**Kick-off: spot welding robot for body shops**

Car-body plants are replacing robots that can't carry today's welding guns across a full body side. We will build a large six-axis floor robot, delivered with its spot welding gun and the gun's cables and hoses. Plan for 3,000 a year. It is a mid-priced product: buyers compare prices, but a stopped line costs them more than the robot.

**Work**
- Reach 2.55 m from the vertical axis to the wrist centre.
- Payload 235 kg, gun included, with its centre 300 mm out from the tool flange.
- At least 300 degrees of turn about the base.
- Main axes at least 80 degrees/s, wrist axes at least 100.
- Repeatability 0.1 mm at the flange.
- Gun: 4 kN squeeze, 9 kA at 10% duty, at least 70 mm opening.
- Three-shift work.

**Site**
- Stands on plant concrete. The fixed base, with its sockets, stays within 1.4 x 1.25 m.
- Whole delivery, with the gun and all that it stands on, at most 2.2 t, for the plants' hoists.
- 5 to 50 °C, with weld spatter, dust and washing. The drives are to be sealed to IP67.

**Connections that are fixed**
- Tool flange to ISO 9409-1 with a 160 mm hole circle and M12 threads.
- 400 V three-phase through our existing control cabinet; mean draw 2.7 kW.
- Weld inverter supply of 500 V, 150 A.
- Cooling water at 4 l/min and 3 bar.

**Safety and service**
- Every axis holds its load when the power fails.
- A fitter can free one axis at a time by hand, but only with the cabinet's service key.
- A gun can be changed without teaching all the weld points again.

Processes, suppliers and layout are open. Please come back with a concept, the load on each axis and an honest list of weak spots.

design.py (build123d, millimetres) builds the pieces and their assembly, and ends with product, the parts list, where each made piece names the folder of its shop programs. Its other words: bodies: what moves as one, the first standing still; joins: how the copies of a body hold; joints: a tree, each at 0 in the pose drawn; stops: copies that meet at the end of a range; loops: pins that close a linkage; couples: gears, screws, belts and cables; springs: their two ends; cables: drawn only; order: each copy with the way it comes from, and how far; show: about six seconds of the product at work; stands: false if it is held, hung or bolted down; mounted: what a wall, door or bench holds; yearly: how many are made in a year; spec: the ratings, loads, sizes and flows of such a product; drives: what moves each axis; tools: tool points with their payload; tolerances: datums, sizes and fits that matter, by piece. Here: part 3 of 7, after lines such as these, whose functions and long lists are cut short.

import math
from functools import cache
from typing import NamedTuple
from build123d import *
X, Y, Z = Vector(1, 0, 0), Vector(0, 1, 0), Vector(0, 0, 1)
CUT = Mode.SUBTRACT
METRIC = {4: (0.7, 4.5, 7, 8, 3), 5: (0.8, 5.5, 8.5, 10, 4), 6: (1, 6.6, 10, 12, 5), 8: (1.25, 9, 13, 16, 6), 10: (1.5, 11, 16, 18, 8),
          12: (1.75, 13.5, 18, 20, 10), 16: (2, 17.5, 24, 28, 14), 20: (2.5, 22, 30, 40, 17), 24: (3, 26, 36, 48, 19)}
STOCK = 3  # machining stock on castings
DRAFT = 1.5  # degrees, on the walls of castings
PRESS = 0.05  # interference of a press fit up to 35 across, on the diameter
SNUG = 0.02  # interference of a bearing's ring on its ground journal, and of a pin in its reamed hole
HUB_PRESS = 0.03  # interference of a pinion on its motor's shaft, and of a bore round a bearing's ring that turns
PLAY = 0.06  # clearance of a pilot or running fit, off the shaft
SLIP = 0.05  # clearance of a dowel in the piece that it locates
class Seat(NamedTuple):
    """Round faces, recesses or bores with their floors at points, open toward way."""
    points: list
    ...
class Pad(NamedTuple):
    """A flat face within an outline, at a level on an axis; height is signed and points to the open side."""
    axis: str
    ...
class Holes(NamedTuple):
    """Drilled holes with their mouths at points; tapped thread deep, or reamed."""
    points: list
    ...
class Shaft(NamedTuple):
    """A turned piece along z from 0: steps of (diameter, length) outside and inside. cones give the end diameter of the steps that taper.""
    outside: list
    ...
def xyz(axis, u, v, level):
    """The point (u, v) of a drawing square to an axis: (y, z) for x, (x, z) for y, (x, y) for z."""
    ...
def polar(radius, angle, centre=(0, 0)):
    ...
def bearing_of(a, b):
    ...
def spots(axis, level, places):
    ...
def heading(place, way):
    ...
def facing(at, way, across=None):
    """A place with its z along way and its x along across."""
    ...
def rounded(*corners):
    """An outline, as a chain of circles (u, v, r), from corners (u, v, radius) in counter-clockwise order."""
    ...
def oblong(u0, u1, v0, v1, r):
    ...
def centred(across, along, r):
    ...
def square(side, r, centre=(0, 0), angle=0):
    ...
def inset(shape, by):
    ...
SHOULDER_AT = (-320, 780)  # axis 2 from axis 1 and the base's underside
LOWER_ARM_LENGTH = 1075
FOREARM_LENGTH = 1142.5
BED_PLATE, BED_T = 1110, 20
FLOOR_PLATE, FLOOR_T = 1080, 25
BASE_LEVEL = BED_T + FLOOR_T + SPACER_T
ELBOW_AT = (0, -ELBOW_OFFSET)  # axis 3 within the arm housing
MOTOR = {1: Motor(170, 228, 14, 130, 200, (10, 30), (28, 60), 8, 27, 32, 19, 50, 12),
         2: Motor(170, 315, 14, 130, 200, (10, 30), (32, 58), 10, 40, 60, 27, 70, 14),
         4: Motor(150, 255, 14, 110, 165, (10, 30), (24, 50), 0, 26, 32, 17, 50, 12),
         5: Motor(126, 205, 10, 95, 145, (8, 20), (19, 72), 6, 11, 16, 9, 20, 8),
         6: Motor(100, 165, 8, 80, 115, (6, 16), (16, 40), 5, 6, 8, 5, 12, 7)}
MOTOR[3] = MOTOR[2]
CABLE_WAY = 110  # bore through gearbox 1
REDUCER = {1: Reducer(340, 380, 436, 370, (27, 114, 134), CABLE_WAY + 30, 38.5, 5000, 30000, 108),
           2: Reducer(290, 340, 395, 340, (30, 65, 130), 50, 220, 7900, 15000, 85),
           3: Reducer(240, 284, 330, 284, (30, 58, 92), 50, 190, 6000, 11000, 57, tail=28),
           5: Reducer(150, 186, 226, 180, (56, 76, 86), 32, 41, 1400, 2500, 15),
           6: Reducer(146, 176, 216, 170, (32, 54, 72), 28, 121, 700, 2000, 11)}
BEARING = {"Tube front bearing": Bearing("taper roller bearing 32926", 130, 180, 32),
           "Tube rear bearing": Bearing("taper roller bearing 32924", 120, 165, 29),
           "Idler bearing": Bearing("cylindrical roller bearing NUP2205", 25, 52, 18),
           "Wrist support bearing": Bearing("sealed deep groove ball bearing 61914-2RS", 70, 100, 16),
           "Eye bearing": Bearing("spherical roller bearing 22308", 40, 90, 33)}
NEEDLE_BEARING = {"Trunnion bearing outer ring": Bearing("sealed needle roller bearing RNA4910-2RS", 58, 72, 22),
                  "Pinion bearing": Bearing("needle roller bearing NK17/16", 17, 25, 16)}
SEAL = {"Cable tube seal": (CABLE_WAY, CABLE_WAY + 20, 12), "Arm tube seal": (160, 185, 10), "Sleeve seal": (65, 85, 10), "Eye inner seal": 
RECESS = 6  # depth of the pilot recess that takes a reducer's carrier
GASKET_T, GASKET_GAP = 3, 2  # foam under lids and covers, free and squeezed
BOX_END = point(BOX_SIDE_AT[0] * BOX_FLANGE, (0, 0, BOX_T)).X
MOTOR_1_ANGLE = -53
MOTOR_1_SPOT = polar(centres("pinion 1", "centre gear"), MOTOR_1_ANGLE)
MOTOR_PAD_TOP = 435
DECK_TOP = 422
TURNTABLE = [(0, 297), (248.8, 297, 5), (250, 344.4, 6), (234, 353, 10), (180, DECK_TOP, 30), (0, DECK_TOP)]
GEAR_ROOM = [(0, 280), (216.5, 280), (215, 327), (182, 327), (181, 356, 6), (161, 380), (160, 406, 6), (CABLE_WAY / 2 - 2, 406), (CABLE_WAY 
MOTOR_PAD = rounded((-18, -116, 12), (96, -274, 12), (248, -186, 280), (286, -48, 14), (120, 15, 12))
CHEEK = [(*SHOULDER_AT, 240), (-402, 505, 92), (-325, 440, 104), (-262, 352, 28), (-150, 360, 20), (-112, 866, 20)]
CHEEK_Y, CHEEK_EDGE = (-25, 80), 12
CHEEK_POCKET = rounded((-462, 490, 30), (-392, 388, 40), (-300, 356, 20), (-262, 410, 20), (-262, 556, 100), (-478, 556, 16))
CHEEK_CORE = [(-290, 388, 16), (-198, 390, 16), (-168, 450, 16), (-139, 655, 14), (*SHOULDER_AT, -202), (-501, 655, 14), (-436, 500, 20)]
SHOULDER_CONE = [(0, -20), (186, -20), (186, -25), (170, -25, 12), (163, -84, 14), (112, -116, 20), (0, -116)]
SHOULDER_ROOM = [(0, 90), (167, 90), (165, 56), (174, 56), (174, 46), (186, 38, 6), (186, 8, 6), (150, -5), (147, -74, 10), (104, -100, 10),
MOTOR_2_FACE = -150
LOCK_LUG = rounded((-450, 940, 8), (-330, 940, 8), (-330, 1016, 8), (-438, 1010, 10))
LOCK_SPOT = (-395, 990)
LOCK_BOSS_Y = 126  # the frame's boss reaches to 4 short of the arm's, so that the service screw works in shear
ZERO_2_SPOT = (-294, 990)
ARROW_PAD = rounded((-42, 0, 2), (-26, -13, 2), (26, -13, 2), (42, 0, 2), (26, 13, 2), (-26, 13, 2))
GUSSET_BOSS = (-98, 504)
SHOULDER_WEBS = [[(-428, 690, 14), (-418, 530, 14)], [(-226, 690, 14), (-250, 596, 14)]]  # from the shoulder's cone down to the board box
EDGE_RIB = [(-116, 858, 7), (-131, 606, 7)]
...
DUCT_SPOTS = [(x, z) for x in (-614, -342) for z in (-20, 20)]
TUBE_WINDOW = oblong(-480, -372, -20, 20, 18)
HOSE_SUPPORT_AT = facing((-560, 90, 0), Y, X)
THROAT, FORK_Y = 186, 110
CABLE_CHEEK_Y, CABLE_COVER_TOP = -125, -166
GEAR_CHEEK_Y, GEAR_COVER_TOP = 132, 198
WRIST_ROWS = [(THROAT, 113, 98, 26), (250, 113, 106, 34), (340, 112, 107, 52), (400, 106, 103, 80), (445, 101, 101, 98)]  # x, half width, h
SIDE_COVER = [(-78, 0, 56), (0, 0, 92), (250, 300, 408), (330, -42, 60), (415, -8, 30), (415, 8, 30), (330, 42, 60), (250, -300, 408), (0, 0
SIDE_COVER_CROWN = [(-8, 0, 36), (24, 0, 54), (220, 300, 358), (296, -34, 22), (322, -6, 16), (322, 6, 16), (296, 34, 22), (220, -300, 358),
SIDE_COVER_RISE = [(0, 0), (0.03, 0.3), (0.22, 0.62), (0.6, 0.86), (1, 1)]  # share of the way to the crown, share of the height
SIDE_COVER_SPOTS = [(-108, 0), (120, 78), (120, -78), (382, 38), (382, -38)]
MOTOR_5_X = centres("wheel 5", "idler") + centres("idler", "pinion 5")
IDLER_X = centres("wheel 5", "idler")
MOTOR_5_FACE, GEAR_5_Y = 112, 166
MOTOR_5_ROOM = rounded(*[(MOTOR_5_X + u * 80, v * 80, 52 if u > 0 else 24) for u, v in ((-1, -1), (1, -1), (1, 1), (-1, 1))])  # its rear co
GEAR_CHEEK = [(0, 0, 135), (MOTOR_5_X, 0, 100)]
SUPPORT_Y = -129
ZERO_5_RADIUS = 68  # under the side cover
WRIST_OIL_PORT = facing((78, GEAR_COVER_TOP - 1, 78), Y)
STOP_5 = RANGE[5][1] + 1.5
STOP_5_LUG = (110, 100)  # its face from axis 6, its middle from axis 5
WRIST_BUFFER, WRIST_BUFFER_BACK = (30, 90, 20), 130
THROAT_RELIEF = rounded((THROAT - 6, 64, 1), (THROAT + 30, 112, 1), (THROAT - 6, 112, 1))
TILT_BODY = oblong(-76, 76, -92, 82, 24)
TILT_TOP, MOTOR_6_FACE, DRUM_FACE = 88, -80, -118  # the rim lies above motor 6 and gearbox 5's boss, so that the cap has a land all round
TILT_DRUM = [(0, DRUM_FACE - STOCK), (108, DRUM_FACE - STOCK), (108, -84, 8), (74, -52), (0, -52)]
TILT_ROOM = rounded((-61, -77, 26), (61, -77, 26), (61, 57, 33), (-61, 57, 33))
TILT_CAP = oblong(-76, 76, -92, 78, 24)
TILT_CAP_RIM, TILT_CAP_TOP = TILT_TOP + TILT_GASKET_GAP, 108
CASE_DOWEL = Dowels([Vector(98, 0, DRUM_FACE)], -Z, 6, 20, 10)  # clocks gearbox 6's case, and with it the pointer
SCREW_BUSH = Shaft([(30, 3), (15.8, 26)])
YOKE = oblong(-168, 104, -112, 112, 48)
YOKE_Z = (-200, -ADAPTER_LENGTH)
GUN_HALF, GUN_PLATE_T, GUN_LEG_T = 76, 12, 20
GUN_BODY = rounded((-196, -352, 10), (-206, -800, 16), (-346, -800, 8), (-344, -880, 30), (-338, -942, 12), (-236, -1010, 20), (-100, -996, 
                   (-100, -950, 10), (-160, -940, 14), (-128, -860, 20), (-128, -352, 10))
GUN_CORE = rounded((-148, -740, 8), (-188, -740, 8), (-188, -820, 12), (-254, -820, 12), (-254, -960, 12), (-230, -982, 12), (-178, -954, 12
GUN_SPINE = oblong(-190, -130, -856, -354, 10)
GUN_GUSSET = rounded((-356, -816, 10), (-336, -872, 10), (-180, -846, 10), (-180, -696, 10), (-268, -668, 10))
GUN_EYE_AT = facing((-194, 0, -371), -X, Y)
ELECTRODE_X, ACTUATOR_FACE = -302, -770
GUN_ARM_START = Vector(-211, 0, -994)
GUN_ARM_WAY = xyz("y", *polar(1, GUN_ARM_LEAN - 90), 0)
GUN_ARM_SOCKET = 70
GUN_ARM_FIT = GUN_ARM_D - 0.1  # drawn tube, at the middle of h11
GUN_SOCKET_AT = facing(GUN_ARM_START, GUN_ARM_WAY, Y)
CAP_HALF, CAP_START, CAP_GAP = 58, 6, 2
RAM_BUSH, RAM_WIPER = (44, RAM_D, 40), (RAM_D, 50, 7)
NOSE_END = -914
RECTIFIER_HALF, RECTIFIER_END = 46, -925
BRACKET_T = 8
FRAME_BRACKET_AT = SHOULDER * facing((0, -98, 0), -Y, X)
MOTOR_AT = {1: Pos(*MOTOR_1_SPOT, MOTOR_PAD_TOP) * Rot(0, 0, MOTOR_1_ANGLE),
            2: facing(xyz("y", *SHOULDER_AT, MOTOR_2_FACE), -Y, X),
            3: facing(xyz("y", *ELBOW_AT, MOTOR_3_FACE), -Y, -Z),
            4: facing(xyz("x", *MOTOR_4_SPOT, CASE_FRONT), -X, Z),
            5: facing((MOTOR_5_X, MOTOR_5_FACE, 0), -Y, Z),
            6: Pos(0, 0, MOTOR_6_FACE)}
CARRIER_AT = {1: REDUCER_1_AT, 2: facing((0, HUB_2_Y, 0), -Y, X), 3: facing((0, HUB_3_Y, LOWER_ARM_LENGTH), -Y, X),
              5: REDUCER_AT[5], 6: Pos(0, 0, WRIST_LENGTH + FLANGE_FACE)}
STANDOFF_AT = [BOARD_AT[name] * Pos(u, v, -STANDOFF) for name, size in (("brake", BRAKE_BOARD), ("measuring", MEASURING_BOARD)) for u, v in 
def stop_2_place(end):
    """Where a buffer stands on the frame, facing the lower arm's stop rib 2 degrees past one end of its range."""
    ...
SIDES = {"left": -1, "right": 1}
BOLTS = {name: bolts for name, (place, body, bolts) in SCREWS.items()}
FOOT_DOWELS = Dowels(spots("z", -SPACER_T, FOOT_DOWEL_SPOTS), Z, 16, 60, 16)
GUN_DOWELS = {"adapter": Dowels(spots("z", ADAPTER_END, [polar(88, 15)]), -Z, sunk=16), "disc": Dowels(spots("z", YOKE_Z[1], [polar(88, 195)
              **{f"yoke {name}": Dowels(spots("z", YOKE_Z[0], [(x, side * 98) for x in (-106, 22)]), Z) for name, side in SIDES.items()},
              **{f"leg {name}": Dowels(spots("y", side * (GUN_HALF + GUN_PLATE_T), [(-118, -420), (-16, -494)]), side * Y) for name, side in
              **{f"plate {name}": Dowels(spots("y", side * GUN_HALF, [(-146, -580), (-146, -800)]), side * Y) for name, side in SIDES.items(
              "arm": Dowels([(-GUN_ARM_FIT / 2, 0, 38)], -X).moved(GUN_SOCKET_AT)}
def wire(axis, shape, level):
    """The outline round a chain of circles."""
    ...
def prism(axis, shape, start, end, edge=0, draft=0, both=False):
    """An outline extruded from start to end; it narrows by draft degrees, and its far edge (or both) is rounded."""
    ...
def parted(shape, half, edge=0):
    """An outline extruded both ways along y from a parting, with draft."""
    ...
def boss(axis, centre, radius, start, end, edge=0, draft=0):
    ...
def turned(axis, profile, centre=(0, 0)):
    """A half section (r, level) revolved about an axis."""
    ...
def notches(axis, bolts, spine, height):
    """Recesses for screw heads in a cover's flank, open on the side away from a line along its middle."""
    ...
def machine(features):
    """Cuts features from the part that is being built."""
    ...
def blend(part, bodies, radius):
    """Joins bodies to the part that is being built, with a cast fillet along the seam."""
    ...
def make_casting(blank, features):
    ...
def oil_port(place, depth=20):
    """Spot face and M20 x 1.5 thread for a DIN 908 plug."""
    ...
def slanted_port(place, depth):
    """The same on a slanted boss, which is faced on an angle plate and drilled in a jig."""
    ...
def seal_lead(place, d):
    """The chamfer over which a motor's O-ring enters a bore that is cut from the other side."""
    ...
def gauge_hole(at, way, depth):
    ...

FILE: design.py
# ================================================================ frame
@cache
def frame_blank():
    near, far = CHEEK_Y
    with BuildPart() as upright:
        add(prism("y", CHEEK, near, far, CHEEK_EDGE, DRAFT, both=True))
        add(boss("y", SHOULDER_AT, 200, 0, far + STOCK))
        add(turned("y", SHOULDER_CONE, SHOULDER_AT))
        blend(upright, prism("y", square(MOTOR[2].side + 12, 22, SHOULDER_AT), -90, MOTOR_2_FACE - STOCK, draft=4), 6)
        blend(upright, prism("y", LOCK_LUG, near - 6, 40, 5, DRAFT, both=True), 7)
        add(prism("y", oblong(-312, -276, 975, 1004, 6), 0, near - 6, edge=3))  # calibration pad
        blend(upright, prism("y", BOARD_BOX, BOARD_BOX_Y[0] - STOCK, 0, draft=-DRAFT), 7)
        blend(upright, prism("y", SIDE_GUSSET, -88, -112, edge=3, both=True), 6)
        add(boss("y", GUSSET_BOSS, 12, -100, -117, edge=2))
        add([prism("y", web, near + 5, -72, 5, 5) for web in SHOULDER_WEBS])
        add(prism("y", EDGE_RIB, near + 5, near - 9, 3, 8))
        add(FRAME_SADDLE_AT * prism("z", rounded((-43, -16, 6), (43, -14, 6), (43, 14, 6), (-43, 16, 6)), -SADDLE_STANDOFF, -66))
        add(prism("y", [(*polar(20, bearing_of(SHOULDER_AT, LOCK_SPOT) + a, LOCK_SPOT), 20) for a in (90, -90)], 30, LOCK_BOSS_Y, 3, DRAFT))
    with BuildPart() as cradle:
        add(prism("z", inset(CRADLE_BEAM, -2), *CRADLE_Z, DECK_EDGE, DRAFT, both=True))
        for side in (1, -1):
            blend(cradle, prism("y", EAR, BALANCER_Y + side * EAR_Y[0], BALANCER_Y + side * (EAR_Y[1] + STOCK), DECK_EDGE, DRAFT, both=True), 8)
    with BuildPart() as frame:
        add(turned("z", TURNTABLE))
        add(Rot(0, 0, -100) * prism("x", rounded((-30, 340, 4), (30, 340, 4), (0, 420, 12)), 180, 228, edge=3))  # lifting boss
        add(facing(xyz("z", *polar(235, -76), 316), Vector(*polar(1, -76), 0), Vector(*polar(1, 14), 0)) * prism("z", ARROW_PAD, 0, 25) & boss("z", (0, 0), 252, 290, 340))
        blend(frame, prism("z", inset(MOTOR_PAD, -2), CRADLE_Z[0] + 1, MOTOR_PAD_TOP, DECK_EDGE - 1, DRAFT, both=True), 7)
        add(upright.part)
        add(cradle.part)
        add(prism("z", CRADLE_POCKET, 330, CRADLE_Z[1] - 20, 8, DRAFT), mode=CUT)
        add(prism("z", square(MOTOR[1].side, 14, MOTOR_1_SPOT, MOTOR_1_ANGLE), 400, MOTOR_PAD_TOP + STOCK))
        add(boss("z", (0, 0), CABLE_WAY / 2 + 21, 410, DECK_TOP + STOCK + 2))
        add([boss("y", spot, 20, -60, OIL_FACE_2 - STOCK, draft=DRAFT) for spot in OIL_SPOTS_2])
        add([boss("y", (p.X, p.Z), 17, near + 15, p.Y - STOCK, draft=2) for p in BOLTS["Frame bracket screw"].points])
        add([stop_2_place(end) * prism("z", shape, 0, -STOP_LUG[0]) & (boss("y", SHOULDER_AT, STOP_LUG[1], near, 200) - boss("z", (0, 0), 91.5, 500, 1000))
             for end, shape in enumerate(STOP_LUGS)])
        add([port * boss("z", (0, 0), 20, -25, stock) for port, stock in ((OIL_PORT_1, STOCK), (RING_PORT, 0))])
        add(prism("z", oblong(-305, -230, -21, 21, 8), 345, 290, 4, DRAFT))  # stop lug of axis 1
        add(turned("z", GEAR_ROOM), mode=CUT)
        add(prism("z", [(*MOTOR_1_SPOT, 42), (*polar(120, MOTOR_1_ANGLE), 42)], 369, 408), mode=CUT)
        add(boss("z", MOTOR_1_SPOT, 41, 400, 450), mode=CUT)
        add(turned("y", SHOULDER_ROOM, SHOULDER_AT), mode=CUT)
        add(prism("y", CHEEK_POCKET, far + 10, -8, 8, DRAFT), mode=CUT)
        add(prism("y", CHEEK_CORE, -4, 56, 8, DRAFT, both=True), mode=CUT)
        with BuildPart(mode=CUT):  # cored room in the cradle and under the motor pad
            add([prism("z", inset(shape, wall), *CRADLE_ROOM_Z, draft=DRAFT) for shape, wall in ((CRADLE_BEAM, 16), (MOTOR_PAD, 10))])
            add(boss("z", CRADLE_SAND_HOLE, 18, 330, 380))
            add([turned("z", [(0, 350), (240, 350), (216, 368), (187, 368), (186, 410), (0, 410)]), boss("z", MOTOR_1_SPOT, 57, 350, 410, draft=DRAFT)], mode=CUT)
        add(prism("y", inset(BOARD_BOX, 20), BOARD_BOX_Y[0] - STOCK - 1, BOARD_BOX_Y[1] + 55, 3, 1), mode=CUT)
        add([boss("y", (p.X, p.Z), 11, -20, p.Y - STOCK, draft=DRAFT) for p in BOARD_POSTS])
        add(boss("y", BOARD_CABLE_HOLE[:2], BOARD_CABLE_HOLE[2], -60, far + 10), mode=CUT)
    return frame.part


BOARD_POSTS = [place.position for place in STANDOFF_AT] + BOLTS["Battery screw"].points
FILLER_1_FACE, FILLER_1_THREAD = slanted_port(OIL_PORT_1, 52)
FRAME_CUTS = [
    Seat([(0, 0, 330)], -Z, REDUCER[1].flange + 4, 34, 356),
    Seat([(0, 0, 352)], -Z, REDUCER[1].spigot, 22, 356, 1),
    BOLTS["Gearbox 1 case screw"].tapped(),
    Pad("z", square(MOTOR[1].side + 14, 26, MOTOR_1_SPOT, MOTOR_1_ANGLE), MOTOR_PAD_TOP, STOCK + 1),
    Seat([(*MOTOR_1_SPOT, MOTOR_PAD_TOP - 10)], Z, MOTOR[1].pilot, 10, 78, 1),
    BOLTS["Motor 1 screw"].tapped(),
    Seat([(0, 0, DECK_TOP + 2)], Z, 156, 15, CABLE_WAY - 10),
    Seat([(0, 0, DECK_TOP - 10)], Z, SEAL["Cable tube seal"][1], 12, CABLE_WAY - 10, 1),
    Seat([(0, 0, 404)], Z, CABLE_WAY + 4, 8, CABLE_WAY - 10),
    Seat([xyz("y", *SHOULDER_AT, CHEEK_Y[1])], Y, 404, STOCK + 1, 326),
    Seat([xyz("y", *SHOULDER_AT, 55)], Y, REDUCER[2].spigot, 25, 326, 1),
    BOLTS["Gearbox 2 case screw"].tapped(),
    Pad("y", square(196, 26, SHOULDER_AT), MOTOR_2_FACE, -STOCK - 1),
    Seat([xyz("y", *SHOULDER_AT, MOTOR_2_FACE + 10)], -Y, MOTOR[2].pilot, 10, 116, 1),
    BOLTS["Motor 2 screw"].tapped(),
    *[cut for side in (1, -1) for cut in (
        Pad("y", inset(EAR[:4], -16), BALANCER_Y + EAR_Y[1], 11) if side > 0 else
        Seat([xyz("y", *BALANCER_PIVOT, BALANCER_Y - EAR_Y[1])], -Y, 98, STOCK + 1),
        Seat([xyz("y", *BALANCER_PIVOT, BALANCER_Y + side * TRUNNION_SEAT)], side * Y, 94, EAR_Y[1] - TRUNNION_SEAT, lead=0.5),
        Seat([xyz("y", *BALANCER_PIVOT, BALANCER_Y + side * (EAR_Y[0] - 1))], side * Y, TRUNNION_BORE, TRUNNION_SEAT - EAR_Y[0] + 1, lead=1))],
    *[BOLTS[f"Trunnion {name} screw"].tapped() for name in SIDES],
    BOLTS["Hose post screw"].tapped(),
    Pad("y", inset(BOARD_BOX, -2), BOARD_BOX_Y[0], -STOCK - 1, 30),
    BOLTS["Board cover screw"].tapped(),
    Seat(BOARD_POSTS, -Y, 24, STOCK + 1),
    Holes([place.position for place in STANDOFF_AT], -Y, 4, 13, 10, 0.7),
    BOLTS["Battery screw"].tapped(),
    Seat(BOLTS["Frame bracket screw"].points, -Y, 36, STOCK + 1),
    BOLTS["Frame bracket screw"].tapped(),
    Seat(spots("y", OIL_FACE_2, OIL_SPOTS_2), -Y, 30, 8),
    Holes(spots("y", OIL_FACE_2, OIL_SPOTS_2), -Y, 20, 36, 18, 1.5),
    Holes([xyz("y", *LOCK_SPOT, CHEEK_Y[0] - 6)], -Y, 22, LOCK_BOSS_Y - CHEEK_Y[0] + 8),  # for the M20 service screw that locks the lower arm upright
    Seat([xyz("y", *ZERO_2_SPOT, CHEEK_Y[0] - STOCK)], -Y, 50, STOCK + 1),
    gauge_hole(xyz("y", *ZERO_2_SPOT, CHEEK_Y[0] - STOCK), -Y, 112),
    Holes([xyz("y", *GUSSET_BOSS, -117)], -Y, 8, 19, 16, 1.25),
    FILLER_1_THREAD,
    slanted_port(RING_PORT, 22)[1],  # blind, for the gauge pin of axis 1; closed by the same plug as the oil ports
    BOLTS["Rear buffer screw"].tapped(), BOLTS["Front buffer screw"].tapped(),
    Holes([place.position for place in SADDLE_STANDOFF_AT], X, 6, 17, 14, 1),
]


def make_frame():
    return make_casting(frame_blank(), FRAME_CUTS + [FILLER_1_FACE])


# ================================================================ lower arm
def fork_slot():
    """Room for the balancer's eye and rod over the whole range of axis 2."""
    reach = [(*CRANK_SPOT, 66), (*polar(210, -116, CRANK_SPOT), 38), (330, -80, 40), (*polar(170, 70, CRANK_SPOT), 38)]
    return prism("y", reach, *FORK_SLOT_Y)


@cache
def lower_arm_blank():
    inner, parting, outer = LOWER_ARM_Y
    first, last = STOP_RIB
    with BuildPart() as arm:
        add([prism("y", LOWER_ARM, parting, level, edge=16, draft=1.5) for level in (inner, outer)])
        blend(arm, [prism("y", [(0, 0, 150), (*CRANK_SPOT, 54)], parting, BALANCER_Y + side * 71, edge=6, draft=1.5) for side in (1, -1)], 12)
        blend(arm, boss("y", (0, 0), 168, inner + 14, HUB_2_Y - RECESS - STOCK, draft=3), 12)
        add(boss("y", (0, LOWER_ARM_LENGTH), 146, inner + 10, HUB_3_Y - RECESS - STOCK, draft=3))
        blend(arm, prism("y", [(*polar(272, first + 3), 17), (0, 0, 288.8), (*polar(272, last - 3), 17), (0, 0, -254.8)], inner + 2, inner - 24, edge=7, draft=8), 10)
        lugs = [(first, oblong(204, 280, 0, 32, 7)), (last, oblong(204, 280, -32, 0, 7)), (bearing_of((0, 0), ARM_LOCK_SPOT), oblong(202, 268, -58, 74, 7))]
        add([Rot(0, -angle, 0) * prism("y", lug, inner + 3, STOP_LUG_Y, edge=3, draft=1) for angle, lug in lugs])
        add(ARM_ARROW_AT * prism("z", ARROW_PAD, -1, 2, draft=20))
        blend(arm, [boss("y", spot, 17, inner + 2, inner - 8, edge=3, draft=8) for spot in ARM_BOSSES], 4)
        blend(arm, [place * prism("z", oblong(-72, 72, -24, 24, 12), -8, STOCK, draft=8) for place in ARM_CLAMP_AT], 5)
        with BuildPart(mode=CUT):
            add(prism("y", inset(LOWER_ARM, LOWER_WALL + 1), inner + LOWER_WALL, outer - LOWER_WALL, edge=8, both=True))
            add(boss("y", (0, LOWER_ARM_LENGTH), 175, inner, HUB_3_Y + HUB_T + STOCK, edge=10), mode=CUT)
            add([boss("y", CRANK_SPOT, 46, inner, outer), boss("y", ARM_LOCK_SPOT, 125, inner, inner + 24, edge=8)], mode=CUT)
            add([prism("y", opening, outer - 30, outer + 10) for opening in HUB_OPENINGS])
            add(boss("y", (0, 0), 146, inner + 30, HUB_2_Y + HUB_T + STOCK, edge=5))
            add(prism("y", ARM_WINDOW, inner - 10, inner + 30))
        add(fork_slot(), mode=CUT)
        add([boss("y", CRANK_SPOT, FORK_PAD_D / 2, cheek, face + side * STOCK, draft=30) for cheek, face, side in zip(FORK_SLOT_Y, FORK_FACE_Y, (1, -1))])
    return arm.part


LOWER_ARM_CUTS = [
    *[cut for n, z, level, face in ((2, 0, HUB_2_Y, 340), (3, LOWER_ARM_LENGTH, HUB_3_Y, 300)) for cut in (
        Seat([(0, level - RECESS, z)], -Y, face, STOCK + 1),
        Seat([(0, level, z)], -Y, REDUCER[n].carrier, RECESS, lead=1),
        BOLTS[f"Gearbox {n} carrier screw"].clear_from_joint()._replace(depth=HUB_T + STOCK + 1),
        BOLTS[f"Gearbox {n} carrier screw"].sunk(STOCK + 1))],
    Seat([xyz("y", *CRANK_SPOT, BALANCER_Y - 68)], -Y, 46, 14),
    Seat([xyz("y", *CRANK_SPOT, FORK_FACE_Y[0] + STOCK + 1)], -Y, 40, 38 + STOCK, lead=1),
    Holes(spots("y", LOWER_ARM_Y[0] - 8, ARM_BOSSES), -Y, 12, 28, 24, 1.75),
    Seat([xyz("y", *CRANK_SPOT, BALANCER_Y + 68)], Y, 78, 28),
    BOLTS["Eye pin screw"].tapped(),
    Seat([xyz("y", *CRANK_SPOT, FORK_FACE_Y[1] - STOCK - 1)], Y, 40, 37 + STOCK, lead=1),
    *[Pad("y", oblong(p.X - 85, p.X + 85, p.Z - 34, p.Z + 34, 26), p.Y, STOCK + 1) for p in (place.position for place in ARM_CLAMP_AT)],
    BOLTS["Arm clamp screw"].tapped(18),
    BOLTS["Harness clamp screw"].clear()._replace(d=7),
    Holes([xyz("y", *ARM_LOCK_SPOT, STOP_LUG_Y)], -Y, 20, 40, 35, 2.5),
    gauge_hole(xyz("y", *ARM_ZERO_SPOT, LOWER_ARM_Y[0]), -Y, 16),
    gauge_hole(Vector(0, LOWER_ARM_Y[0], LOWER_ARM_LENGTH - ZERO_3_RADIUS), -Y, 16),
]
FORK_FACES = [Seat([xyz("y", *CRANK_SPOT, face)], way, FORK_PAD_D + 2, STOCK + 1, 40) for face, way in zip(FORK_FACE_Y, (Y, -Y))]


def make_lower_arm():
    return make_casting(lower_arm_blank(), LOWER_ARM_CUTS + FORK_FACES)


# ================================================================ balancer
@cache
def balancer_housing_blank():
    with BuildPart() as housing:
        add(turned("x", BARREL))
        blend(housing, [turned("y", [(0, side * 120), (92, side * 120), (58, side * 162, 20), (56, side * (TRUNNION_FACE + STOCK)), (0, side * (TRUNNION_FACE + STOCK))]) for side in (1, -1)], 12)
        blend(housing, Solid.make_loft([wire("x", inset(BALANCER_FLANGE, by), x) for x, by in ((70, 44), (122, 0), (BARREL_END + STOCK, 0))], ruled=True), 12)
        blend(housing, prism("y", rounded((-122, 140, 4), (-58, 140, 4), (-74, 184, 12), (-106, 184, 12)), -10, 10, edge=3, both=True), 6)  # lifting eye
        add(prism("y", rounded((-50, 140, 3), (110, 140, 3), (110, 170, 3), (-50, 160, 3)), -14, 14, edge=2, both=True))
        add(turned("x", BARREL_ROOM), mode=CUT)
    return housing.part


BALANCER_HOUSING_CUTS = [
    Pad("x", inset(BALANCER_FLANGE, -3), BARREL_END, STOCK + 1, 70),
    BOLTS["Balancer cover screw"].tapped(),
    Seat([(BARREL_FRONT, 0, 0)], -X, 136, STOCK + 1, 44),
    Seat([(SPRING_SEAT + 1, 0, 0)], -X, GUIDE_RING[0], 30, 44, 1),
    *[cut for side in (1, -1) for cut in (
        Seat([(0, side * TRUNNION_FACE, 0)], side * Y, 124, STOCK + 1),
        Seat([(0, side * TRUNNION_END, 0)], side * Y, NEEDLE_BEARING["Trunnion bearing outer ring"].outside, TRUNNION_RING[2], lead=1),
        Seat([(0, side * (TRUNNION_END - 1), 0)], side * Y, 64, 1),
        Seat([(0, side * THRUST_FLOOR, 0)], side * Y, THRUST_WASHER[0] + 0.2, TRUNNION_END - 1 - THRUST_FLOOR))],
    Holes([(-90, -10, 169)], -Y, 14, 22),
]


def make_balancer_housing():
    return make_casting(balancer_housing_blank(), BALANCER_HOUSING_CUTS)


@cache
def rod_eye_blank():
    with BuildPart() as eye:
        shape = [EYE[0], *[(u + STOCK, v, r) for u, v, r in EYE[1:]]]
        add([prism("y", shape, 0, side * (EYE_WIDTH / 2 + STOCK), draft=2) for side in (1, -1)])
        add([boss("y", (0, 0), 36, 0, side * 40, draft=-3) for side in (1, -1)], mode=CUT)
    return eye.part


ROD_EYE_CUTS = [
    *[Pad("y", inset(EYE, -16), side * EYE_WIDTH / 2, side * (STOCK + 1)) for side in (1, -1)],
    Seat([(0, 16.5, 0)], -Y, BEARING["Eye bearing"].outside - HUB_PRESS, EYE_WIDTH / 2 + 16.5, 68, 1),
    Seat([(0, 16, 0)], Y, SEAL["Eye outer seal"][1], EYE_WIDTH / 2 - 16, 68, 1),
    *[Holes([place.position], heading(place, Z), 6, 16, 11, 1) for place in GREASE_AT],
    Pad("x", oblong(-45, 45, -50, 50, 26), EYE_SHANK, STOCK + 1),
    Holes([(EYE_SHANK, 0, 0)], X, 36, 48, 40, 2),
    *[Holes([(EYE_SHANK - EYE_LOCK, side * EYE_WIDTH / 2, 0)], side * Y, 8, 15, 12, 1.25) for side in (1, -1)],
]


def make_rod_eye():
    return make_casting(rod_eye_blank(), ROD_EYE_CUTS)

# ================================================================ arm housing and its gear cover
@cache
def arm_housing_blank():
    near, far = ELBOW_Y
    with BuildPart() as housing:
        add(turned("x", ARM_BARREL))
        blend(housing, prism("x", GEAR_CASE, CASE_SEAM + STOCK, CASE_FRONT + 2, 10, DRAFT), 12)
        add(prism("x", square(MOTOR[4].side - 4, 14, MOTOR_4_SPOT), 80, CASE_FRONT - STOCK, draft=DRAFT))
        add(prism("y", ELBOW_PLATE, near, far - 2, ELBOW_EDGE, DRAFT, both=True))
        add(boss("y", ELBOW_AT, 166, 60, far + STOCK))
        add(prism("y", square(MOTOR[3].side + 16, 20, ELBOW_AT, -DRAFT), -320, 0), mode=CUT)
        add(prism("y", square(MOTOR[3].side + 2, 16, ELBOW_AT), 30, MOTOR_3_FACE - STOCK, draft=DRAFT))
        add([boss("y", (p.X, p.Z), 18, 30, p.Y - STOCK) for p in BOLTS["Elbow bracket screw"].points])
        blend(housing, boss("y", STOP_3_SPOT, 46, 60, STOP_3_Y + STOCK, draft=2), 6)
        add(boss("y", polar(ZERO_3_RADIUS, -90, ELBOW_AT), 18, near + ELBOW_EDGE, far - 3, 3, DRAFT))
        add([ZERO_4_AT * prism("z", oblong(-13, 13, -20, 20, 6), -22, 0, edge=2), SIDE_BOSS_AT * boss("z", (0, 0), 12, -16, 0, edge=2)])
        add([ELBOW_SADDLE_AT * prism("z", oblong(-44, 44, -14, 14, 6), -16, 0), prism("z", oblong(-48, -18, -52, -28, 6), 90, 118, edge=2)])
        blend(housing, prism("y", rounded((-178, 90, 4), (-112, 90, 4), (-124, 146, 14), (-166, 146, 14)), -52, -22, edge=3, both=True), 7)  # lifting eye
        blend(housing, prism("z", oblong(74, 112, -178, -130, 6), 150, 200, edge=3), 5)  # pad for the signal lamp
        blend(housing, prism("y", oblong(108, 138, -162, -110, 6), -186, -166), 4)  # cable tie lug
        add(prism("x", inset(GEAR_CASE, -4), CASE_SEAM + STOCK, 200), mode=CUT)
        add(turned("x", ARM_ROOM), mode=CUT)
        add(prism("y", ELBOW_CORE, 36, 96, 6, DRAFT, both=True), mode=CUT)
        with BuildPart(mode=CUT):
            add(prism("x", inset(GEAR_CASE, 15), CASE_SEAM + 10, CASE_FLOOR, 2, DRAFT))
            add([boss("x", spot, 14, CASE_FLOOR - 5, CASE_SEAM + 20, draft=DRAFT) for spot in GEAR_COVER_SPOTS + GEAR_COVER_DOWELS], mode=CUT)
            add(prism("x", oblong(44, 200, -200, -54, 5), 90, 160, draft=DRAFT) - boss("x", (0, 0), 127.5, 85, 170, draft=-DRAFT), mode=CUT)
        add(boss("x", MOTOR_4_SPOT, 51, 110, 40, draft=DRAFT), mode=CUT)
        add(turned("y", ELBOW_ROOM, ELBOW_AT) - boss("x", (0, 0), 135, CASE_FLOOR - 7, 150), mode=CUT)  # a wall parts the oil of axes 3 and 4
    return housing.part


ARM_HOUSING_CUTS = [
    Seat([xyz("y", *ELBOW_AT, ELBOW_Y[1])], Y, REDUCER[3].flange + 6, 32, 270),
    Seat([xyz("y", *ELBOW_AT, ELBOW_Y[1] - 35)], Y, REDUCER[3].spigot, 35, 262, 1),
    BOLTS["Gearbox 3 case screw"].tapped(),
    Seat([xyz("y", *STOP_3_SPOT, STOP_3_Y)], Y, 92, STOCK + 1),
    Seat([xyz("y", *STOP_3_SPOT, STOP_3_Y - 71)], Y, 50, 71, lead=1),
    gauge_hole(xyz("y", *polar(ZERO_3_RADIUS, -90, ELBOW_AT), ELBOW_Y[1] - 3), Y, 28),
    gauge_hole(ZERO_4_AT.position, ZERO_4_WAY, 20),
    Holes([SIDE_BOSS_AT.position], heading(SIDE_BOSS_AT, Z), 8, 19, 16, 1.25),
    BOLTS["Elbow saddle screw"].tapped(),
    Pad("x", inset(GEAR_CASE, -3), CASE_SEAM, STOCK + 1, 48),
    BOLTS["Gear cover screw"].tapped(),
    Holes(spots("x", CASE_SEAM, GEAR_COVER_DOWELS), X, 10 - SNUG, 16, ream=True),
    Seat([(CASE_FLOOR - 29, 0, 0)], X, BEARING["Tube rear bearing"].outside, 29, 134, 1),
    Seat([(CASE_FLOOR - 29 - CAGE_ROOM[1], 0, 0)], X, *CAGE_ROOM, 134),
    Seat([ECCENTRIC_AT[0].position], X, ECCENTRIC_SEAT, CASE_FLOOR - COUNTER_X + ECCENTRIC_FLOOR, lead=1),
    Holes([ECCENTRIC_AT[0].position], X, METRIC[16][1], ECCENTRIC_WALL + 1),
    Pad("x", [(*polar(out, 115, ECCENTRIC_SPOT), 21) for out in (0, 44)], ECCENTRIC_AT[0].position.X - ECCENTRIC_WALL, -15),  # room for the nut and its spanner
    BOLTS["Motor 4 screw"].tapped(),
    Seat([(NOSE_X, 0, 0)], -X, 216, STOCK + 1, 160),
    Seat([(TUBE_SHOULDER - 2, 0, 0)], -X, SEAL["Arm tube seal"][1], 12, 160, 1),
    Seat([(TUBE_SHOULDER + 32, 0, 0)], -X, BEARING["Tube front bearing"].outside, 34, 160, 1),
    Pad("x", square(MOTOR[4].side + 10, 26, MOTOR_4_SPOT), CASE_FRONT, -STOCK - 1),
    Seat([xyz("x", *MOTOR_4_SPOT, CASE_FLOOR + 1)], -X, MOTOR[4].pilot, CASE_FLOOR + 1 - CASE_FRONT, 94, 1),
    Pad("y", square(MOTOR[3].side + 8, 26, ELBOW_AT), MOTOR_3_FACE, -6),
    Seat([xyz("y", *ELBOW_AT, MOTOR_3_FACE + 10)], -Y, MOTOR[3].pilot, 10, 116, 1),
    BOLTS["Motor 3 screw"].tapped(),
    Seat(BOLTS["Elbow bracket screw"].points, -Y, 40, STOCK + 1),
    BOLTS["Elbow bracket screw"].tapped(),
    Seat(spots("y", ELBOW_Y[0] + 2, OIL_SPOTS_3), -Y, 30, STOCK),
    Holes(spots("y", ELBOW_Y[0] + 2, OIL_SPOTS_3), -Y, 20, 48, 18, 1.5),
    Holes([(-145, -52, 130)], -Y, 14, 32),
    Holes([(123, -186, -147)], -Y, 10, 22),
]


def make_arm_housing():
    return make_casting(arm_housing_blank(), ARM_HOUSING_CUTS)


@cache
def gear_cover_blank():
    with BuildPart() as cover:
        add(Solid.make_loft([wire("x", GEAR_CASE, CASE_SEAM - STOCK), wire("x", inset(GEAR_CASE, 1.5), 192), wire("x", GEAR_COVER_BACK, COVER_BACK + STOCK)], ruled=True))
        add(prism("x", oblong(-259, -238, -140, -70, 4), CASE_SEAM - STOCK, 204, edge=2, draft=1))  # lug for the cable bracket
        add(boss("x", (0, 0), 130, 130, 166, edge=3, draft=2), mode=CUT)
        add(prism("x", [(0, 0, 100), (*COUNTER_SPOT, 112), (*MOTOR_4_SPOT, 44)], 130, COVER_BOSS_X + 3, edge=4, draft=2), mode=CUT)
        add([boss("x", spot, r, 200, COVER_BOSS_X - STOCK, draft=4) for spot, r in ((COUNTER_SPOT, 43), ((0, 0), 50), (MOTOR_4_SPOT, 22))])
    return cover.part


GEAR_COVER_CUTS = [
    Pad("x", inset(GEAR_CASE, -3), CASE_SEAM, -STOCK - 1, 130),
    Pad("x", oblong(-280, -215, -160, -85, 26), CASE_SEAM, -STOCK - 1),
    *[Seat(spots("x", COVER_BOSS_X, [spot]), -X, d, STOCK + 1) for spot, d in ((COUNTER_SPOT, 92), ((0, 0), 104), (MOTOR_4_SPOT, 48))],
    Seat([ECCENTRIC_AT[1].position], -X, ECCENTRIC_SEAT, ECCENTRIC.length - ECCENTRIC_STEM, lead=1),
    Holes([ECCENTRIC_AT[1].position], -X, METRIC[16][1], ECCENTRIC_WALL + 1),
    Seat([xyz("x", *MOTOR_4_SPOT, COVER_BOSS_X + 16)], -X, NEEDLE_BEARING["Pinion bearing"].outside - SNUG, 16, lead=0.5),
    Seat([xyz("x", *MOTOR_4_SPOT, COVER_BOSS_X + 18)], -X, 20, 2),
    Seat([(COVER_BACK - 9, 0, 0)], -X, 70, COVER_BACK - 9 - COVER_BOSS_X),
    Pad("y", oblong(150, 220, -154, -118, 11), CABLE_BRACKET_AT.position.Y, -STOCK),
    BOLTS["Cable bracket screw"].tapped(),
    Holes(spots("x", CASE_SEAM, GEAR_COVER_DOWELS), -X, 10.05, 14, ream=True),
    BOLTS["Gear cover screw"].clear_from_joint(),
    Pad("x", inset(GEAR_COVER_BACK, -12), COVER_BACK, STOCK + 1),
    Seat([(COVER_BACK - 10, 0, 0)], X, SEAL["Sleeve seal"][1], 10, lead=1),
    *notches("x", BOLTS["Gear cover screw"], [(-200, 0), (0, 0)], 52),
    BOLTS["Cable guide screw"].tapped(),
    Holes(spots("x", COVER_BACK, OIL_SPOTS_4), X, 20, 29, 26, 1.5),
]


def make_gear_cover():
    return make_casting(gear_cover_blank(), GEAR_COVER_CUTS)


def cable_guide_window():
    return prism("z", rounded((190, -86, 4), (284, -74, 14), (284, 60, 14), (190, 72, 4)), -175, -40, draft=1)


def cable_guide_outside():
    with BuildPart() as guide:
        add(turned("x", CABLE_GUIDE))
        add([prism("x", [(*spot, 9), (spot[0] * 0.85, spot[1] * 0.85, 14)], COVER_BACK, COVER_BACK + 3, draft=3) for spot in CABLE_GUIDE_EARS])
        add([boss("x", spot, 3.3, COVER_BACK - 1, COVER_BACK + 4) for spot in CABLE_GUIDE_EARS], mode=CUT)
    return guide.part


def make_cable_guide():
    with BuildPart() as guide:
        add(cable_guide_outside())
        add(turned("x", CABLE_GUIDE_ROOM), mode=CUT)
        add(cable_guide_window(), mode=CUT)
    return guide.part


# ================================================================ arm tube and its cable duct
@cache
def arm_tube_blank():
    with BuildPart() as tube:
        add(turned("x", TUBE_BLANK))
        blend(tube, prism("y", oblong(-650, -306, -38, 38, 20), -60, DUCT_Y[0] - STOCK), 6)
        blend(tube, HOSE_SUPPORT_AT * prism("z", oblong(-52, 52, -20, 20, 10), -16, STOCK), 4)
        add(turned("x", TUBE_ROOM), mode=CUT)
        add([prism("y", TUBE_WINDOW, -50, -100), prism("y", oblong(-700, -600, -41, 41, 5), DUCT_Y[0] - STOCK, -130)], mode=CUT)
    return tube.part


TUBE_FLANGE_FACE = Seat([(TUBE_FRONT, 0, 0)], -X, 232, STOCK + 1, 138)
TUBE_PILOT = Seat([(TUBE_FRONT + 8, 0, 0)], -X, 150, 8, 138, 1)
ARM_TUBE_CUTS = [
    BOLTS["Wrist screw"].clear_from_joint(),
    Seat([(SLEEVE_X, 0, 0)], X, 65, TUBE_END - SLEEVE_X, 50, 1),
    BOLTS["Tube gear screw"].tapped(),
    TUBE_GEAR_PINS.drilled(1),
    WRIST_DOWEL.slip(),
    Pad("y", oblong(-700, -300, -44, 44, 26), DUCT_Y[0], -26),
    BOLTS["Duct screw"].tapped(20),
    BOLTS["Duct saddle screw"].tapped(),
    gauge_hole(ZERO_4_WAY * 90 - X * 316, ZERO_4_WAY, 16),
    Pad("y", oblong(-618, -500, -34, 34, 26), HOSE_SUPPORT_AT.position.Y, STOCK + 1),
    BOLTS["Hose support screw"].tapped(),
]
TUBE_FLANGE_BACK = [(88, TUBE_FRONT + TUBE_FLANGE_T + 4), (88, TUBE_FRONT + TUBE_FLANGE_T), (116, TUBE_FRONT + TUBE_FLANGE_T)]


def make_arm_tube():
    with BuildPart() as tube:
        add(arm_tube_blank())
        add(turned("x", [(0, TUBE_END), *TUBE_TURNED, (94, 130), (0, 130)]), mode=CUT)
        add(turned("x", [*TUBE_FLANGE_BACK, (116, TUBE_FLANGE_BACK[0][1])]), mode=CUT)
        machine([TUBE_FLANGE_FACE, TUBE_PILOT, *ARM_TUBE_CUTS])
    return tube.part


@cache
def duct_blank():
    foot, top = DUCT_Y
    with BuildPart() as duct:
        add(prism("y", oblong(-740, DUCT[1][0] + 20, -37, 37, 20), foot + STOCK, top, edge=15, draft=4))
        add(prism("y", oblong(-760, DUCT[1][0] + 15, -32, 32, 15), foot + 6, top + 5, edge=10, draft=4), mode=CUT)
        add([boss("y", spot, 9, foot + STOCK, top + 3, draft=-2) for spot in DUCT_SPOTS])
        add(prism("y", oblong(-800, DUCT[0][0] - 20, -60, 60, 5), foot + 6, top - 5, draft=-1), mode=CUT)
    return duct.part


DUCT_CUTS = [Pad("y", inset(DUCT, -10), DUCT_Y[0], STOCK + 1), BOLTS["Duct screw"].clear_from_joint(), BOLTS["Duct screw"].sunk(14)]


def make_duct():
    return make_casting(duct_blank(), DUCT_CUTS)


# ================================================================ wrist
WRIST_BOLTS = BOLTS["Wrist screw"].moved(Pos(FOREARM_LENGTH, 0, 0))


@cache
def wrist_housing_blank():
    with BuildPart() as wrist:
        add(Solid.make_loft([wire("x", oblong(-w, w, -h, h, r), x) for x, w, h, r in WRIST_ROWS]))
        blend(wrist, turned("x", [(0, 425), (96, 425), (112, 452, 10), (112, WRIST_JOINT + STOCK), (0, WRIST_JOINT + STOCK)]), 12)
        add(prism("y", SIDE_COVER, CABLE_CHEEK_Y - STOCK, -FORK_Y, edge=4))
        add(prism("y", GEAR_CHEEK, GEAR_CHEEK_Y + STOCK, FORK_Y, edge=4))
        add(prism("y", [(THROAT + 22, 82, 20), (THROAT + 22, -82, 20), *inset(SIDE_COVER[3:7], 1)], -120, -50))
        add(prism("y", [(THROAT + 22, 82, 20), (THROAT + 22, -82, 20), (MOTOR_5_X, 0, 98)], 120, 50))
        tip = ((STOP_5_LUG[0] + WRIST_BUFFER[2]) / math.sin(math.radians(STOP_5)), 0)
        nose = rounded((*tip, 3), *[(*polar(76, side * (180 - STOP_5), tip), 1) for side in (-1, 1)])
        add(prism("y", nose, -WRIST_BUFFER_BACK / 2 - 3, WRIST_BUFFER_BACK / 2 + 3))
        add([Rot(turn, 0, 0) * prism("y", THROAT_RELIEF, -72, 72) for turn in (0, 180)], mode=CUT)
        add(prism("y", MOTOR_5_ROOM, -140, MOTOR_5_FACE - STOCK), mode=CUT)
        add(turned("x", [(0, 340), (66, 340), (78, 400, 20), (71, 450), (71, 500), (0, 500)]), mode=CUT)
        add([prism("y", oblong(400, 500, -18, 18, 6), -140, DUCT_Y[0] + 2), prism("y", oblong(330, 424, -26, 26, 10), -140, -50)], mode=CUT)  # cable channel
        add([boss("y", (0, 0), 43, -150, -100), boss("y", (0, 0), 89, 100, 150), boss("y", (MOTOR_5_X, 0), 43, 100, 150)], mode=CUT)
    return wrist.part


WRIST_HOUSING_CUTS = [
    Pad("y", inset(GEAR_CHEEK, -3), GEAR_CHEEK_Y, STOCK + 1),
    Seat([(0, FORK_Y - 1, 0)], Y, REDUCER[5].nose, 23, 170, 1),
    BOLTS["Gearbox 5 case screw"].tapped(),
    BOLTS["Wrist gear cover screw"].tapped(),
    Seat([(IDLER_X, GEAR_5_Y - 53, 0)], Y, 40, 19, lead=1),
    Seat([(MOTOR_5_X, MOTOR_5_FACE - STOCK - 1, 0)], Y, MOTOR[5].pilot, 24, 80, 0.5),
    BOLTS["Motor 5 screw"].tapped(),
    Pad("y", inset(SIDE_COVER, -4), CABLE_CHEEK_Y, -STOCK - 1),
    Seat([(0, SUPPORT_Y + 17, 0)], -Y, BEARING["Wrist support bearing"].outside, 13, 80, 1),  # 1 deeper than the ring, which floats
    Seat([(0, 1 - FORK_Y, 0)], -Y, 94, 4, 80),
    Pad("y", square(154, 49, (MOTOR_5_X, 0)), MOTOR_5_FACE, -STOCK - 1),
    seal_lead(MOTOR_AT[5], MOTOR[5].pilot),
    BOLTS["Side cover screw"].tapped(15),
    BOLTS["Wrist saddle screw"].tapped(),
    gauge_hole(Vector(-ZERO_5_RADIUS, CABLE_CHEEK_Y, 0), -Y, 17),
    Pad("y", oblong(446, 496, -44, 44, 11), DUCT_Y[0], -40),
    Seat([(WRIST_JOINT, 0, 0)], X, 232, STOCK + 1, 130),
    Seat([(WRIST_JOINT - 8, 0, 0)], X, 150, 8, 130, 1),
    WRIST_BOLTS.tapped(),
    WRIST_DOWEL.moved(Pos(FOREARM_LENGTH, 0, 0)).tight(),
    BOLTS["Upper buffer screw"].tapped(), BOLTS["Lower buffer screw"].tapped(),
]
PILOT_RING = Shaft([(150 - PLAY, 7), (150 + PRESS, 8)], [(136, 15)], 1)  # centres the wrist on the tube


def make_wrist_housing():
    return make_casting(wrist_housing_blank(), WRIST_HOUSING_CUTS)


def side_cover_dome(wall):
    """The cover's skin, or the room a wall inside it."""
    foot, top = CABLE_CHEEK_Y + STOCK + wall / 5, CABLE_COVER_TOP + wall
    rows = [([tuple(a + (b - a) * way for a, b in zip(low, high)) for low, high in zip(inset(SIDE_COVER, wall * 1.2), inset(SIDE_COVER_CROWN, wall / 4))],
             foot + (top - foot) * rise) for way, rise in SIDE_COVER_RISE]
    return Solid.make_loft([wire("y", shape, level) for shape, level in rows])


@cache
def side_cover_blank():
    with BuildPart() as cover:
        add(side_cover_dome(0))
        with BuildPart(mode=CUT):
            add(side_cover_dome(5))
            add([boss("y", spot, 13, CABLE_CHEEK_Y + 6, CABLE_COVER_TOP, draft=-3) for spot in SIDE_COVER_SPOTS], mode=CUT)
    return cover.part


SIDE_COVER_CUTS = [Pad("y", inset(SIDE_COVER, -4), CABLE_CHEEK_Y, STOCK + 1), BOLTS["Side cover screw"].clear_from_joint(), BOLTS["Side cover screw"].sunk(32)]


def make_side_cover():
    return make_casting(side_cover_blank(), SIDE_COVER_CUTS)


@cache
def wrist_gear_cover_blank():
    with BuildPart() as cover:
        add(prism("y", GEAR_CHEEK, GEAR_CHEEK_Y - STOCK, GEAR_COVER_TOP, edge=22, draft=1.5))
        add(prism("y", inset(GEAR_CHEEK, 17), GEAR_CHEEK_Y - 5, GEAR_COVER_TOP - 8, edge=4, draft=2), mode=CUT)
        add(WRIST_OIL_PORT * boss("z", (0, 0), 18, -6, -17, draft=4))
    return cover.part


WRIST_GEAR_COVER_CUTS = [Pad("y", inset(GEAR_CHEEK, -3), GEAR_CHEEK_Y, -STOCK - 1, 50), BOLTS["Wrist gear cover screw"].clear_from_joint(),
                         *notches("y", BOLTS["Wrist gear cover screw"], [(0, 0), (MOTOR_5_X, 0)], 23), *oil_port(WRIST_OIL_PORT)]


def make_wrist_gear_cover():
    return make_casting(wrist_gear_cover_blank(), WRIST_GEAR_COVER_CUTS)


@cache
def tilt_housing_blank():
    with BuildPart() as tilt:
        add(turned("z", TILT_DRUM))
        face, middle = STOP_5_LUG
        add(Pos(0, 0, -middle) * prism("x", centred(WRIST_BUFFER[1] + 4, WRIST_BUFFER[0] + 3, 4), -face, face))
        add(prism("z", TILT_BODY, -90, TILT_TOP + STOCK))
        add(boss("y", (0, 0), 86, 57, 82 + STOCK))
        add(boss("y", (0, 0), 52, -80, -107 - STOCK))
        add(prism("z", TILT_ROOM, MOTOR_6_FACE + STOCK, 100), mode=CUT)
        add(turned("z", [(0, -130), (81, -130), (81, -101), (36, -101), (36, -70), (0, -70)]), mode=CUT)
        add(boss("y", (0, 0), 30, -120, -70), mode=CUT)
    return tilt.part


TILT_HOUSING_CUTS = [
    Seat([(0, 0, DRUM_FACE)], -Z, 224, STOCK + 1, 156),
    Seat([(0, 0, DRUM_FACE + 20)], -Z, REDUCER[6].spigot, 20, 66, 1),
    Seat([(0, 0, MOTOR_6_FACE + STOCK + 1)], -Z, MOTOR[6].pilot, 22, 66, 0.5),
    BOLTS["Gearbox 6 case screw"].tapped(), CASE_DOWEL.tight(),
    BOLTS["Motor 6 screw"].tapped(),
    Pad("z", inset(TILT_BODY, -4), TILT_TOP, STOCK + 1, 40),
    Pad("z", oblong(-57, 57, -55, 55, 26), MOTOR_6_FACE, STOCK + 1),
    seal_lead(MOTOR_AT[6], MOTOR[6].pilot),
    BOLTS["Tilt cap screw"].tapped(),
    Seat([(0, 82, 0)], Y, 192, 28),
    Seat([CARRIER_AT[5].position], Y, REDUCER[5].carrier, RECESS, lead=1),
    Holes([p for p in BOLTS["Gearbox 5 carrier screw"].points if abs(p.X) < 30], Y, 12, 27, 23, 1.75),
    Holes([p for p in BOLTS["Gearbox 5 carrier screw"].points if abs(p.X) > 30], Y, 12, 20.5, 17.7, 1.75),
    Seat([(0, -107, 0)], -Y, 112, STOCK + 1, 54),
    Seat([(0, -76, 0)], -Y, 68, 31, 54, 1),
    Seat([(0, -91, -ZERO_5_RADIUS)], -Y, 14, 10),
    gauge_hole(Vector(0, -91, -ZERO_5_RADIUS), -Y, 8),
]


def make_tilt_housing():
    return make_casting(tilt_housing_blank(), TILT_HOUSING_CUTS)


@cache
def tilt_cap_blank():
    with BuildPart() as cap:
        add(prism("z", inset(TILT_CAP, -1), TILT_CAP_RIM - STOCK, TILT_CAP_TOP, edge=9, draft=1.5))
        add(prism("z", inset(TILT_ROOM, 5), TILT_CAP_RIM - 5, TILT_CAP_TOP - 7, edge=6, draft=2), mode=CUT)
    return cap.part


TILT_CAP_CUTS = [Pad("z", inset(TILT_CAP, -12), TILT_CAP_RIM, -STOCK - 1), BOLTS["Tilt cap screw"].clear_from_joint(), *notches("z", BOLTS["Tilt cap screw"], [(0, -90), (0, 90)], 11)]


def make_tilt_cap():
    return make_casting(tilt_cap_blank(), TILT_CAP_CUTS)


# ================================================================ gun castings
@cache
def yoke_blank():
    with BuildPart() as yoke:
        add(prism("z", YOKE, YOKE_Z[0] - STOCK, YOKE_Z[1] + STOCK, draft=1.5))
        add(boss("z", (0, 0), 50, YOKE_Z[0] - 5, YOKE_Z[1] + 5, draft=-3), mode=CUT)
    return yoke.part


BUSH_SEATS = [p + Z * SCREW_BUSH.outside[0][1] for p in BOLTS["Yoke screw"].heads]
YOKE_CUTS = [
    Pad("z", inset(YOKE, -4), YOKE_Z[0], -STOCK - 1), Seat(BUSH_SEATS, -Z, 34, 13), Holes(BUSH_SEATS, -Z, 16, 28),
    Pad("z", inset(YOKE, -4), YOKE_Z[1], STOCK + 1), Seat([(0, 0, YOKE_Z[1] - 7)], Z, 120, 7, 96, 1),
    BOLTS["Gun leg screw"].sunk(12)._replace(d=20), BOLTS["Gun leg screw"].clear_from_joint(), BOLTS["Hose holder screw"].tapped(),
    GUN_DOWELS["disc"].tight(), *[GUN_DOWELS[f"yoke {name}"].slip() for name in SIDES],
]


def make_yoke():
    return make_casting(yoke_blank(), YOKE_CUTS)


@cache
def gun_body_blank():
    top = ACTUATOR_FACE + STOCK + 1
    with BuildPart() as body:
        add(parted(GUN_BODY, 48, edge=5))
        blend(body, parted(GUN_SPINE, GUN_HALF + STOCK), 8)
        add([prism("y", GUN_GUSSET, side * 52, side * 64, edge=4, draft=2) for side in (1, -1)])
        add(parted(rounded((-358, -816, 10), (-338, -874.5, 10), (-176, -848, 4), (-176, -698, 4), (-208, -688, 4), (-208, -798, 4), (-258, -798, 4),
                           (-258, top, 2), (-345, top, 2), (-345, -793, 2)), 56))
        add(prism("z", [(ELECTRODE_X - out, 0, 34) for out in (0, 60)], NOSE_END - STOCK, -1010), mode=CUT)
        add(GUN_SOCKET_AT * (boss("z", (0, 0), 47, -24, 90) & prism("x", oblong(-60, 60, -40, GUN_ARM_SOCKET + STOCK + 1.5, 5), 50, -50, draft=DRAFT)))
        add(GUN_SOCKET_AT * prism("x", oblong(-CAP_HALF, CAP_HALF, 0, GUN_ARM_SOCKET - 1, 8), 0, -34, edge=6, draft=DRAFT))
        add(GUN_SOCKET_AT * prism("x", oblong(-80, CAP_HALF + 3, CAP_START - 3, 90, 2), -CAP_GAP / 2, 70, draft=-DRAFT), mode=CUT)
        add(prism("y", oblong(-184, -70, -1040, -890, 12), RECTIFIER_HALF - 4, 60, draft=-3), mode=CUT)  # air under the bus bar
        add(boss("z", (ELECTRODE_X, 0), RAM_BUSH[0] / 2 - STOCK, -1000, ACTUATOR_FACE + 10), mode=CUT)
        add(prism("x", oblong(-30, 30, -770, -390, 24), -220, -120), mode=CUT)
        add([parted(GUN_CORE, 28, edge=6), GUN_SOCKET_AT * boss("z", (0, 0), 28, STOCK + 1, 90)], mode=CUT)
    return body.part


GUN_BODY_CUTS = [
    *[cut for name, side in SIDES.items() for cut in (Pad("y", inset(GUN_SPINE, -16), side * GUN_HALF, side * (STOCK + 1)), BOLTS[f"Gun plate {name} screw"].tapped())],
    BOLTS["Manifold screw"].tapped(),
    *[GUN_DOWELS[f"plate {name}"].tight() for name in SIDES],
    BOLTS["Gun arm screw"].tapped(), BOLTS["Gun arm pole screw"].tapped(),
    Holes([p - Y * 16 for p in GUN_DOWELS["arm"].points], -Y, GUN_DOWELS["arm"].d + SLIP, 22, ream=True),
    Seat([(ELECTRODE_X, 0, NOSE_END)], -Z, 55, STOCK + 1, 30),
    Seat([(ELECTRODE_X, 0, NOSE_END + RAM_WIPER[2])], -Z, *RAM_WIPER[1:], 30, 0.5),
    Seat([(ELECTRODE_X, 0, ACTUATOR_FACE + 1)], -Z, RAM_BUSH[0], ACTUATOR_FACE + 1 - NOSE_END - RAM_WIPER[2], 30, 0.5),
    Pad("z", oblong(-380, -240, -51.5, 51.5, 26), ACTUATOR_FACE, STOCK + 2),
    Seat([(ELECTRODE_X, 0, ACTUATOR_FACE - 1)], Z, RAM_BUSH[0], 1, RAM_BUSH[0], 1),
    BOLTS["Actuator screw"].tapped(),
    Seat([GUN_EYE_AT.position], -X, 28, 5), Holes([GUN_EYE_AT.position], -X, 10, 24, 20, 1.5),
    Seat([GUN_ARM_START + GUN_ARM_WAY * GUN_ARM_SOCKET], GUN_ARM_WAY, 104, STOCK + 1),
    Seat([GUN_ARM_START], GUN_ARM_WAY, GUN_ARM_FIT, GUN_ARM_SOCKET, lead=1),
]


def make_gun_body():
    return make_casting(gun_body_blank(), GUN_BODY_CUTS)


ARM_CAP_CUTS = [Seat([(0, 0, CAP_START - 1)], Z, GUN_ARM_FIT, GUN_ARM_SOCKET - CAP_START + 1, lead=1),
                *[BOLTS[name].moved(GUN_SOCKET_AT.inverse()).clear_from_joint() for name in ("Gun arm screw", "Gun arm pole screw")]]


def make_arm_cap():
    with BuildPart() as cap:
        with Locations((CAP_GAP / 2, 0, CAP_START)):
            Box(RECTIFIER_HALF - CAP_GAP / 2, 2 * CAP_HALF, GUN_ARM_SOCKET - CAP_START, align=(Align.MIN, Align.CENTER, Align.MIN))
        machine(ARM_CAP_CUTS)
    return cap.part


# ================================================================ plates and sheet metal
FLOOR_BOLTS = BOLTS["Floor plate screw"].moved(Pos(0, 0, BASE_LEVEL))
FOOT_BOLTS = BOLTS["Foot screw"].moved(Pos(0, 0, BASE_LEVEL - BED_T))
BED_PLATE_CUTS = [FLOOR_BOLTS.tapped(BED_T)]
FLOOR_PLATE_CUTS = [FLOOR_BOLTS.moved(Pos(0, 0, -BED_T)).clear(), FOOT_BOLTS.tapped(FLOOR_T), FOOT_DOWELS.moved(Pos(0, 0, BASE_LEVEL - BED_T)).tight()]
CONNECTOR_PLATE_AT = facing((BOX_END, 0, 0), X, Y)
BOARD_COVER_AT = facing((0, BOARD_BOX_Y[0] - GASKET_GAP, 0), -Y, X)
FRAME_BRACKET_CUTS = [BOLTS["Frame clamp screw"].moved(FRAME_BRACKET_AT.inverse()).tapped(BRACKET_T)]
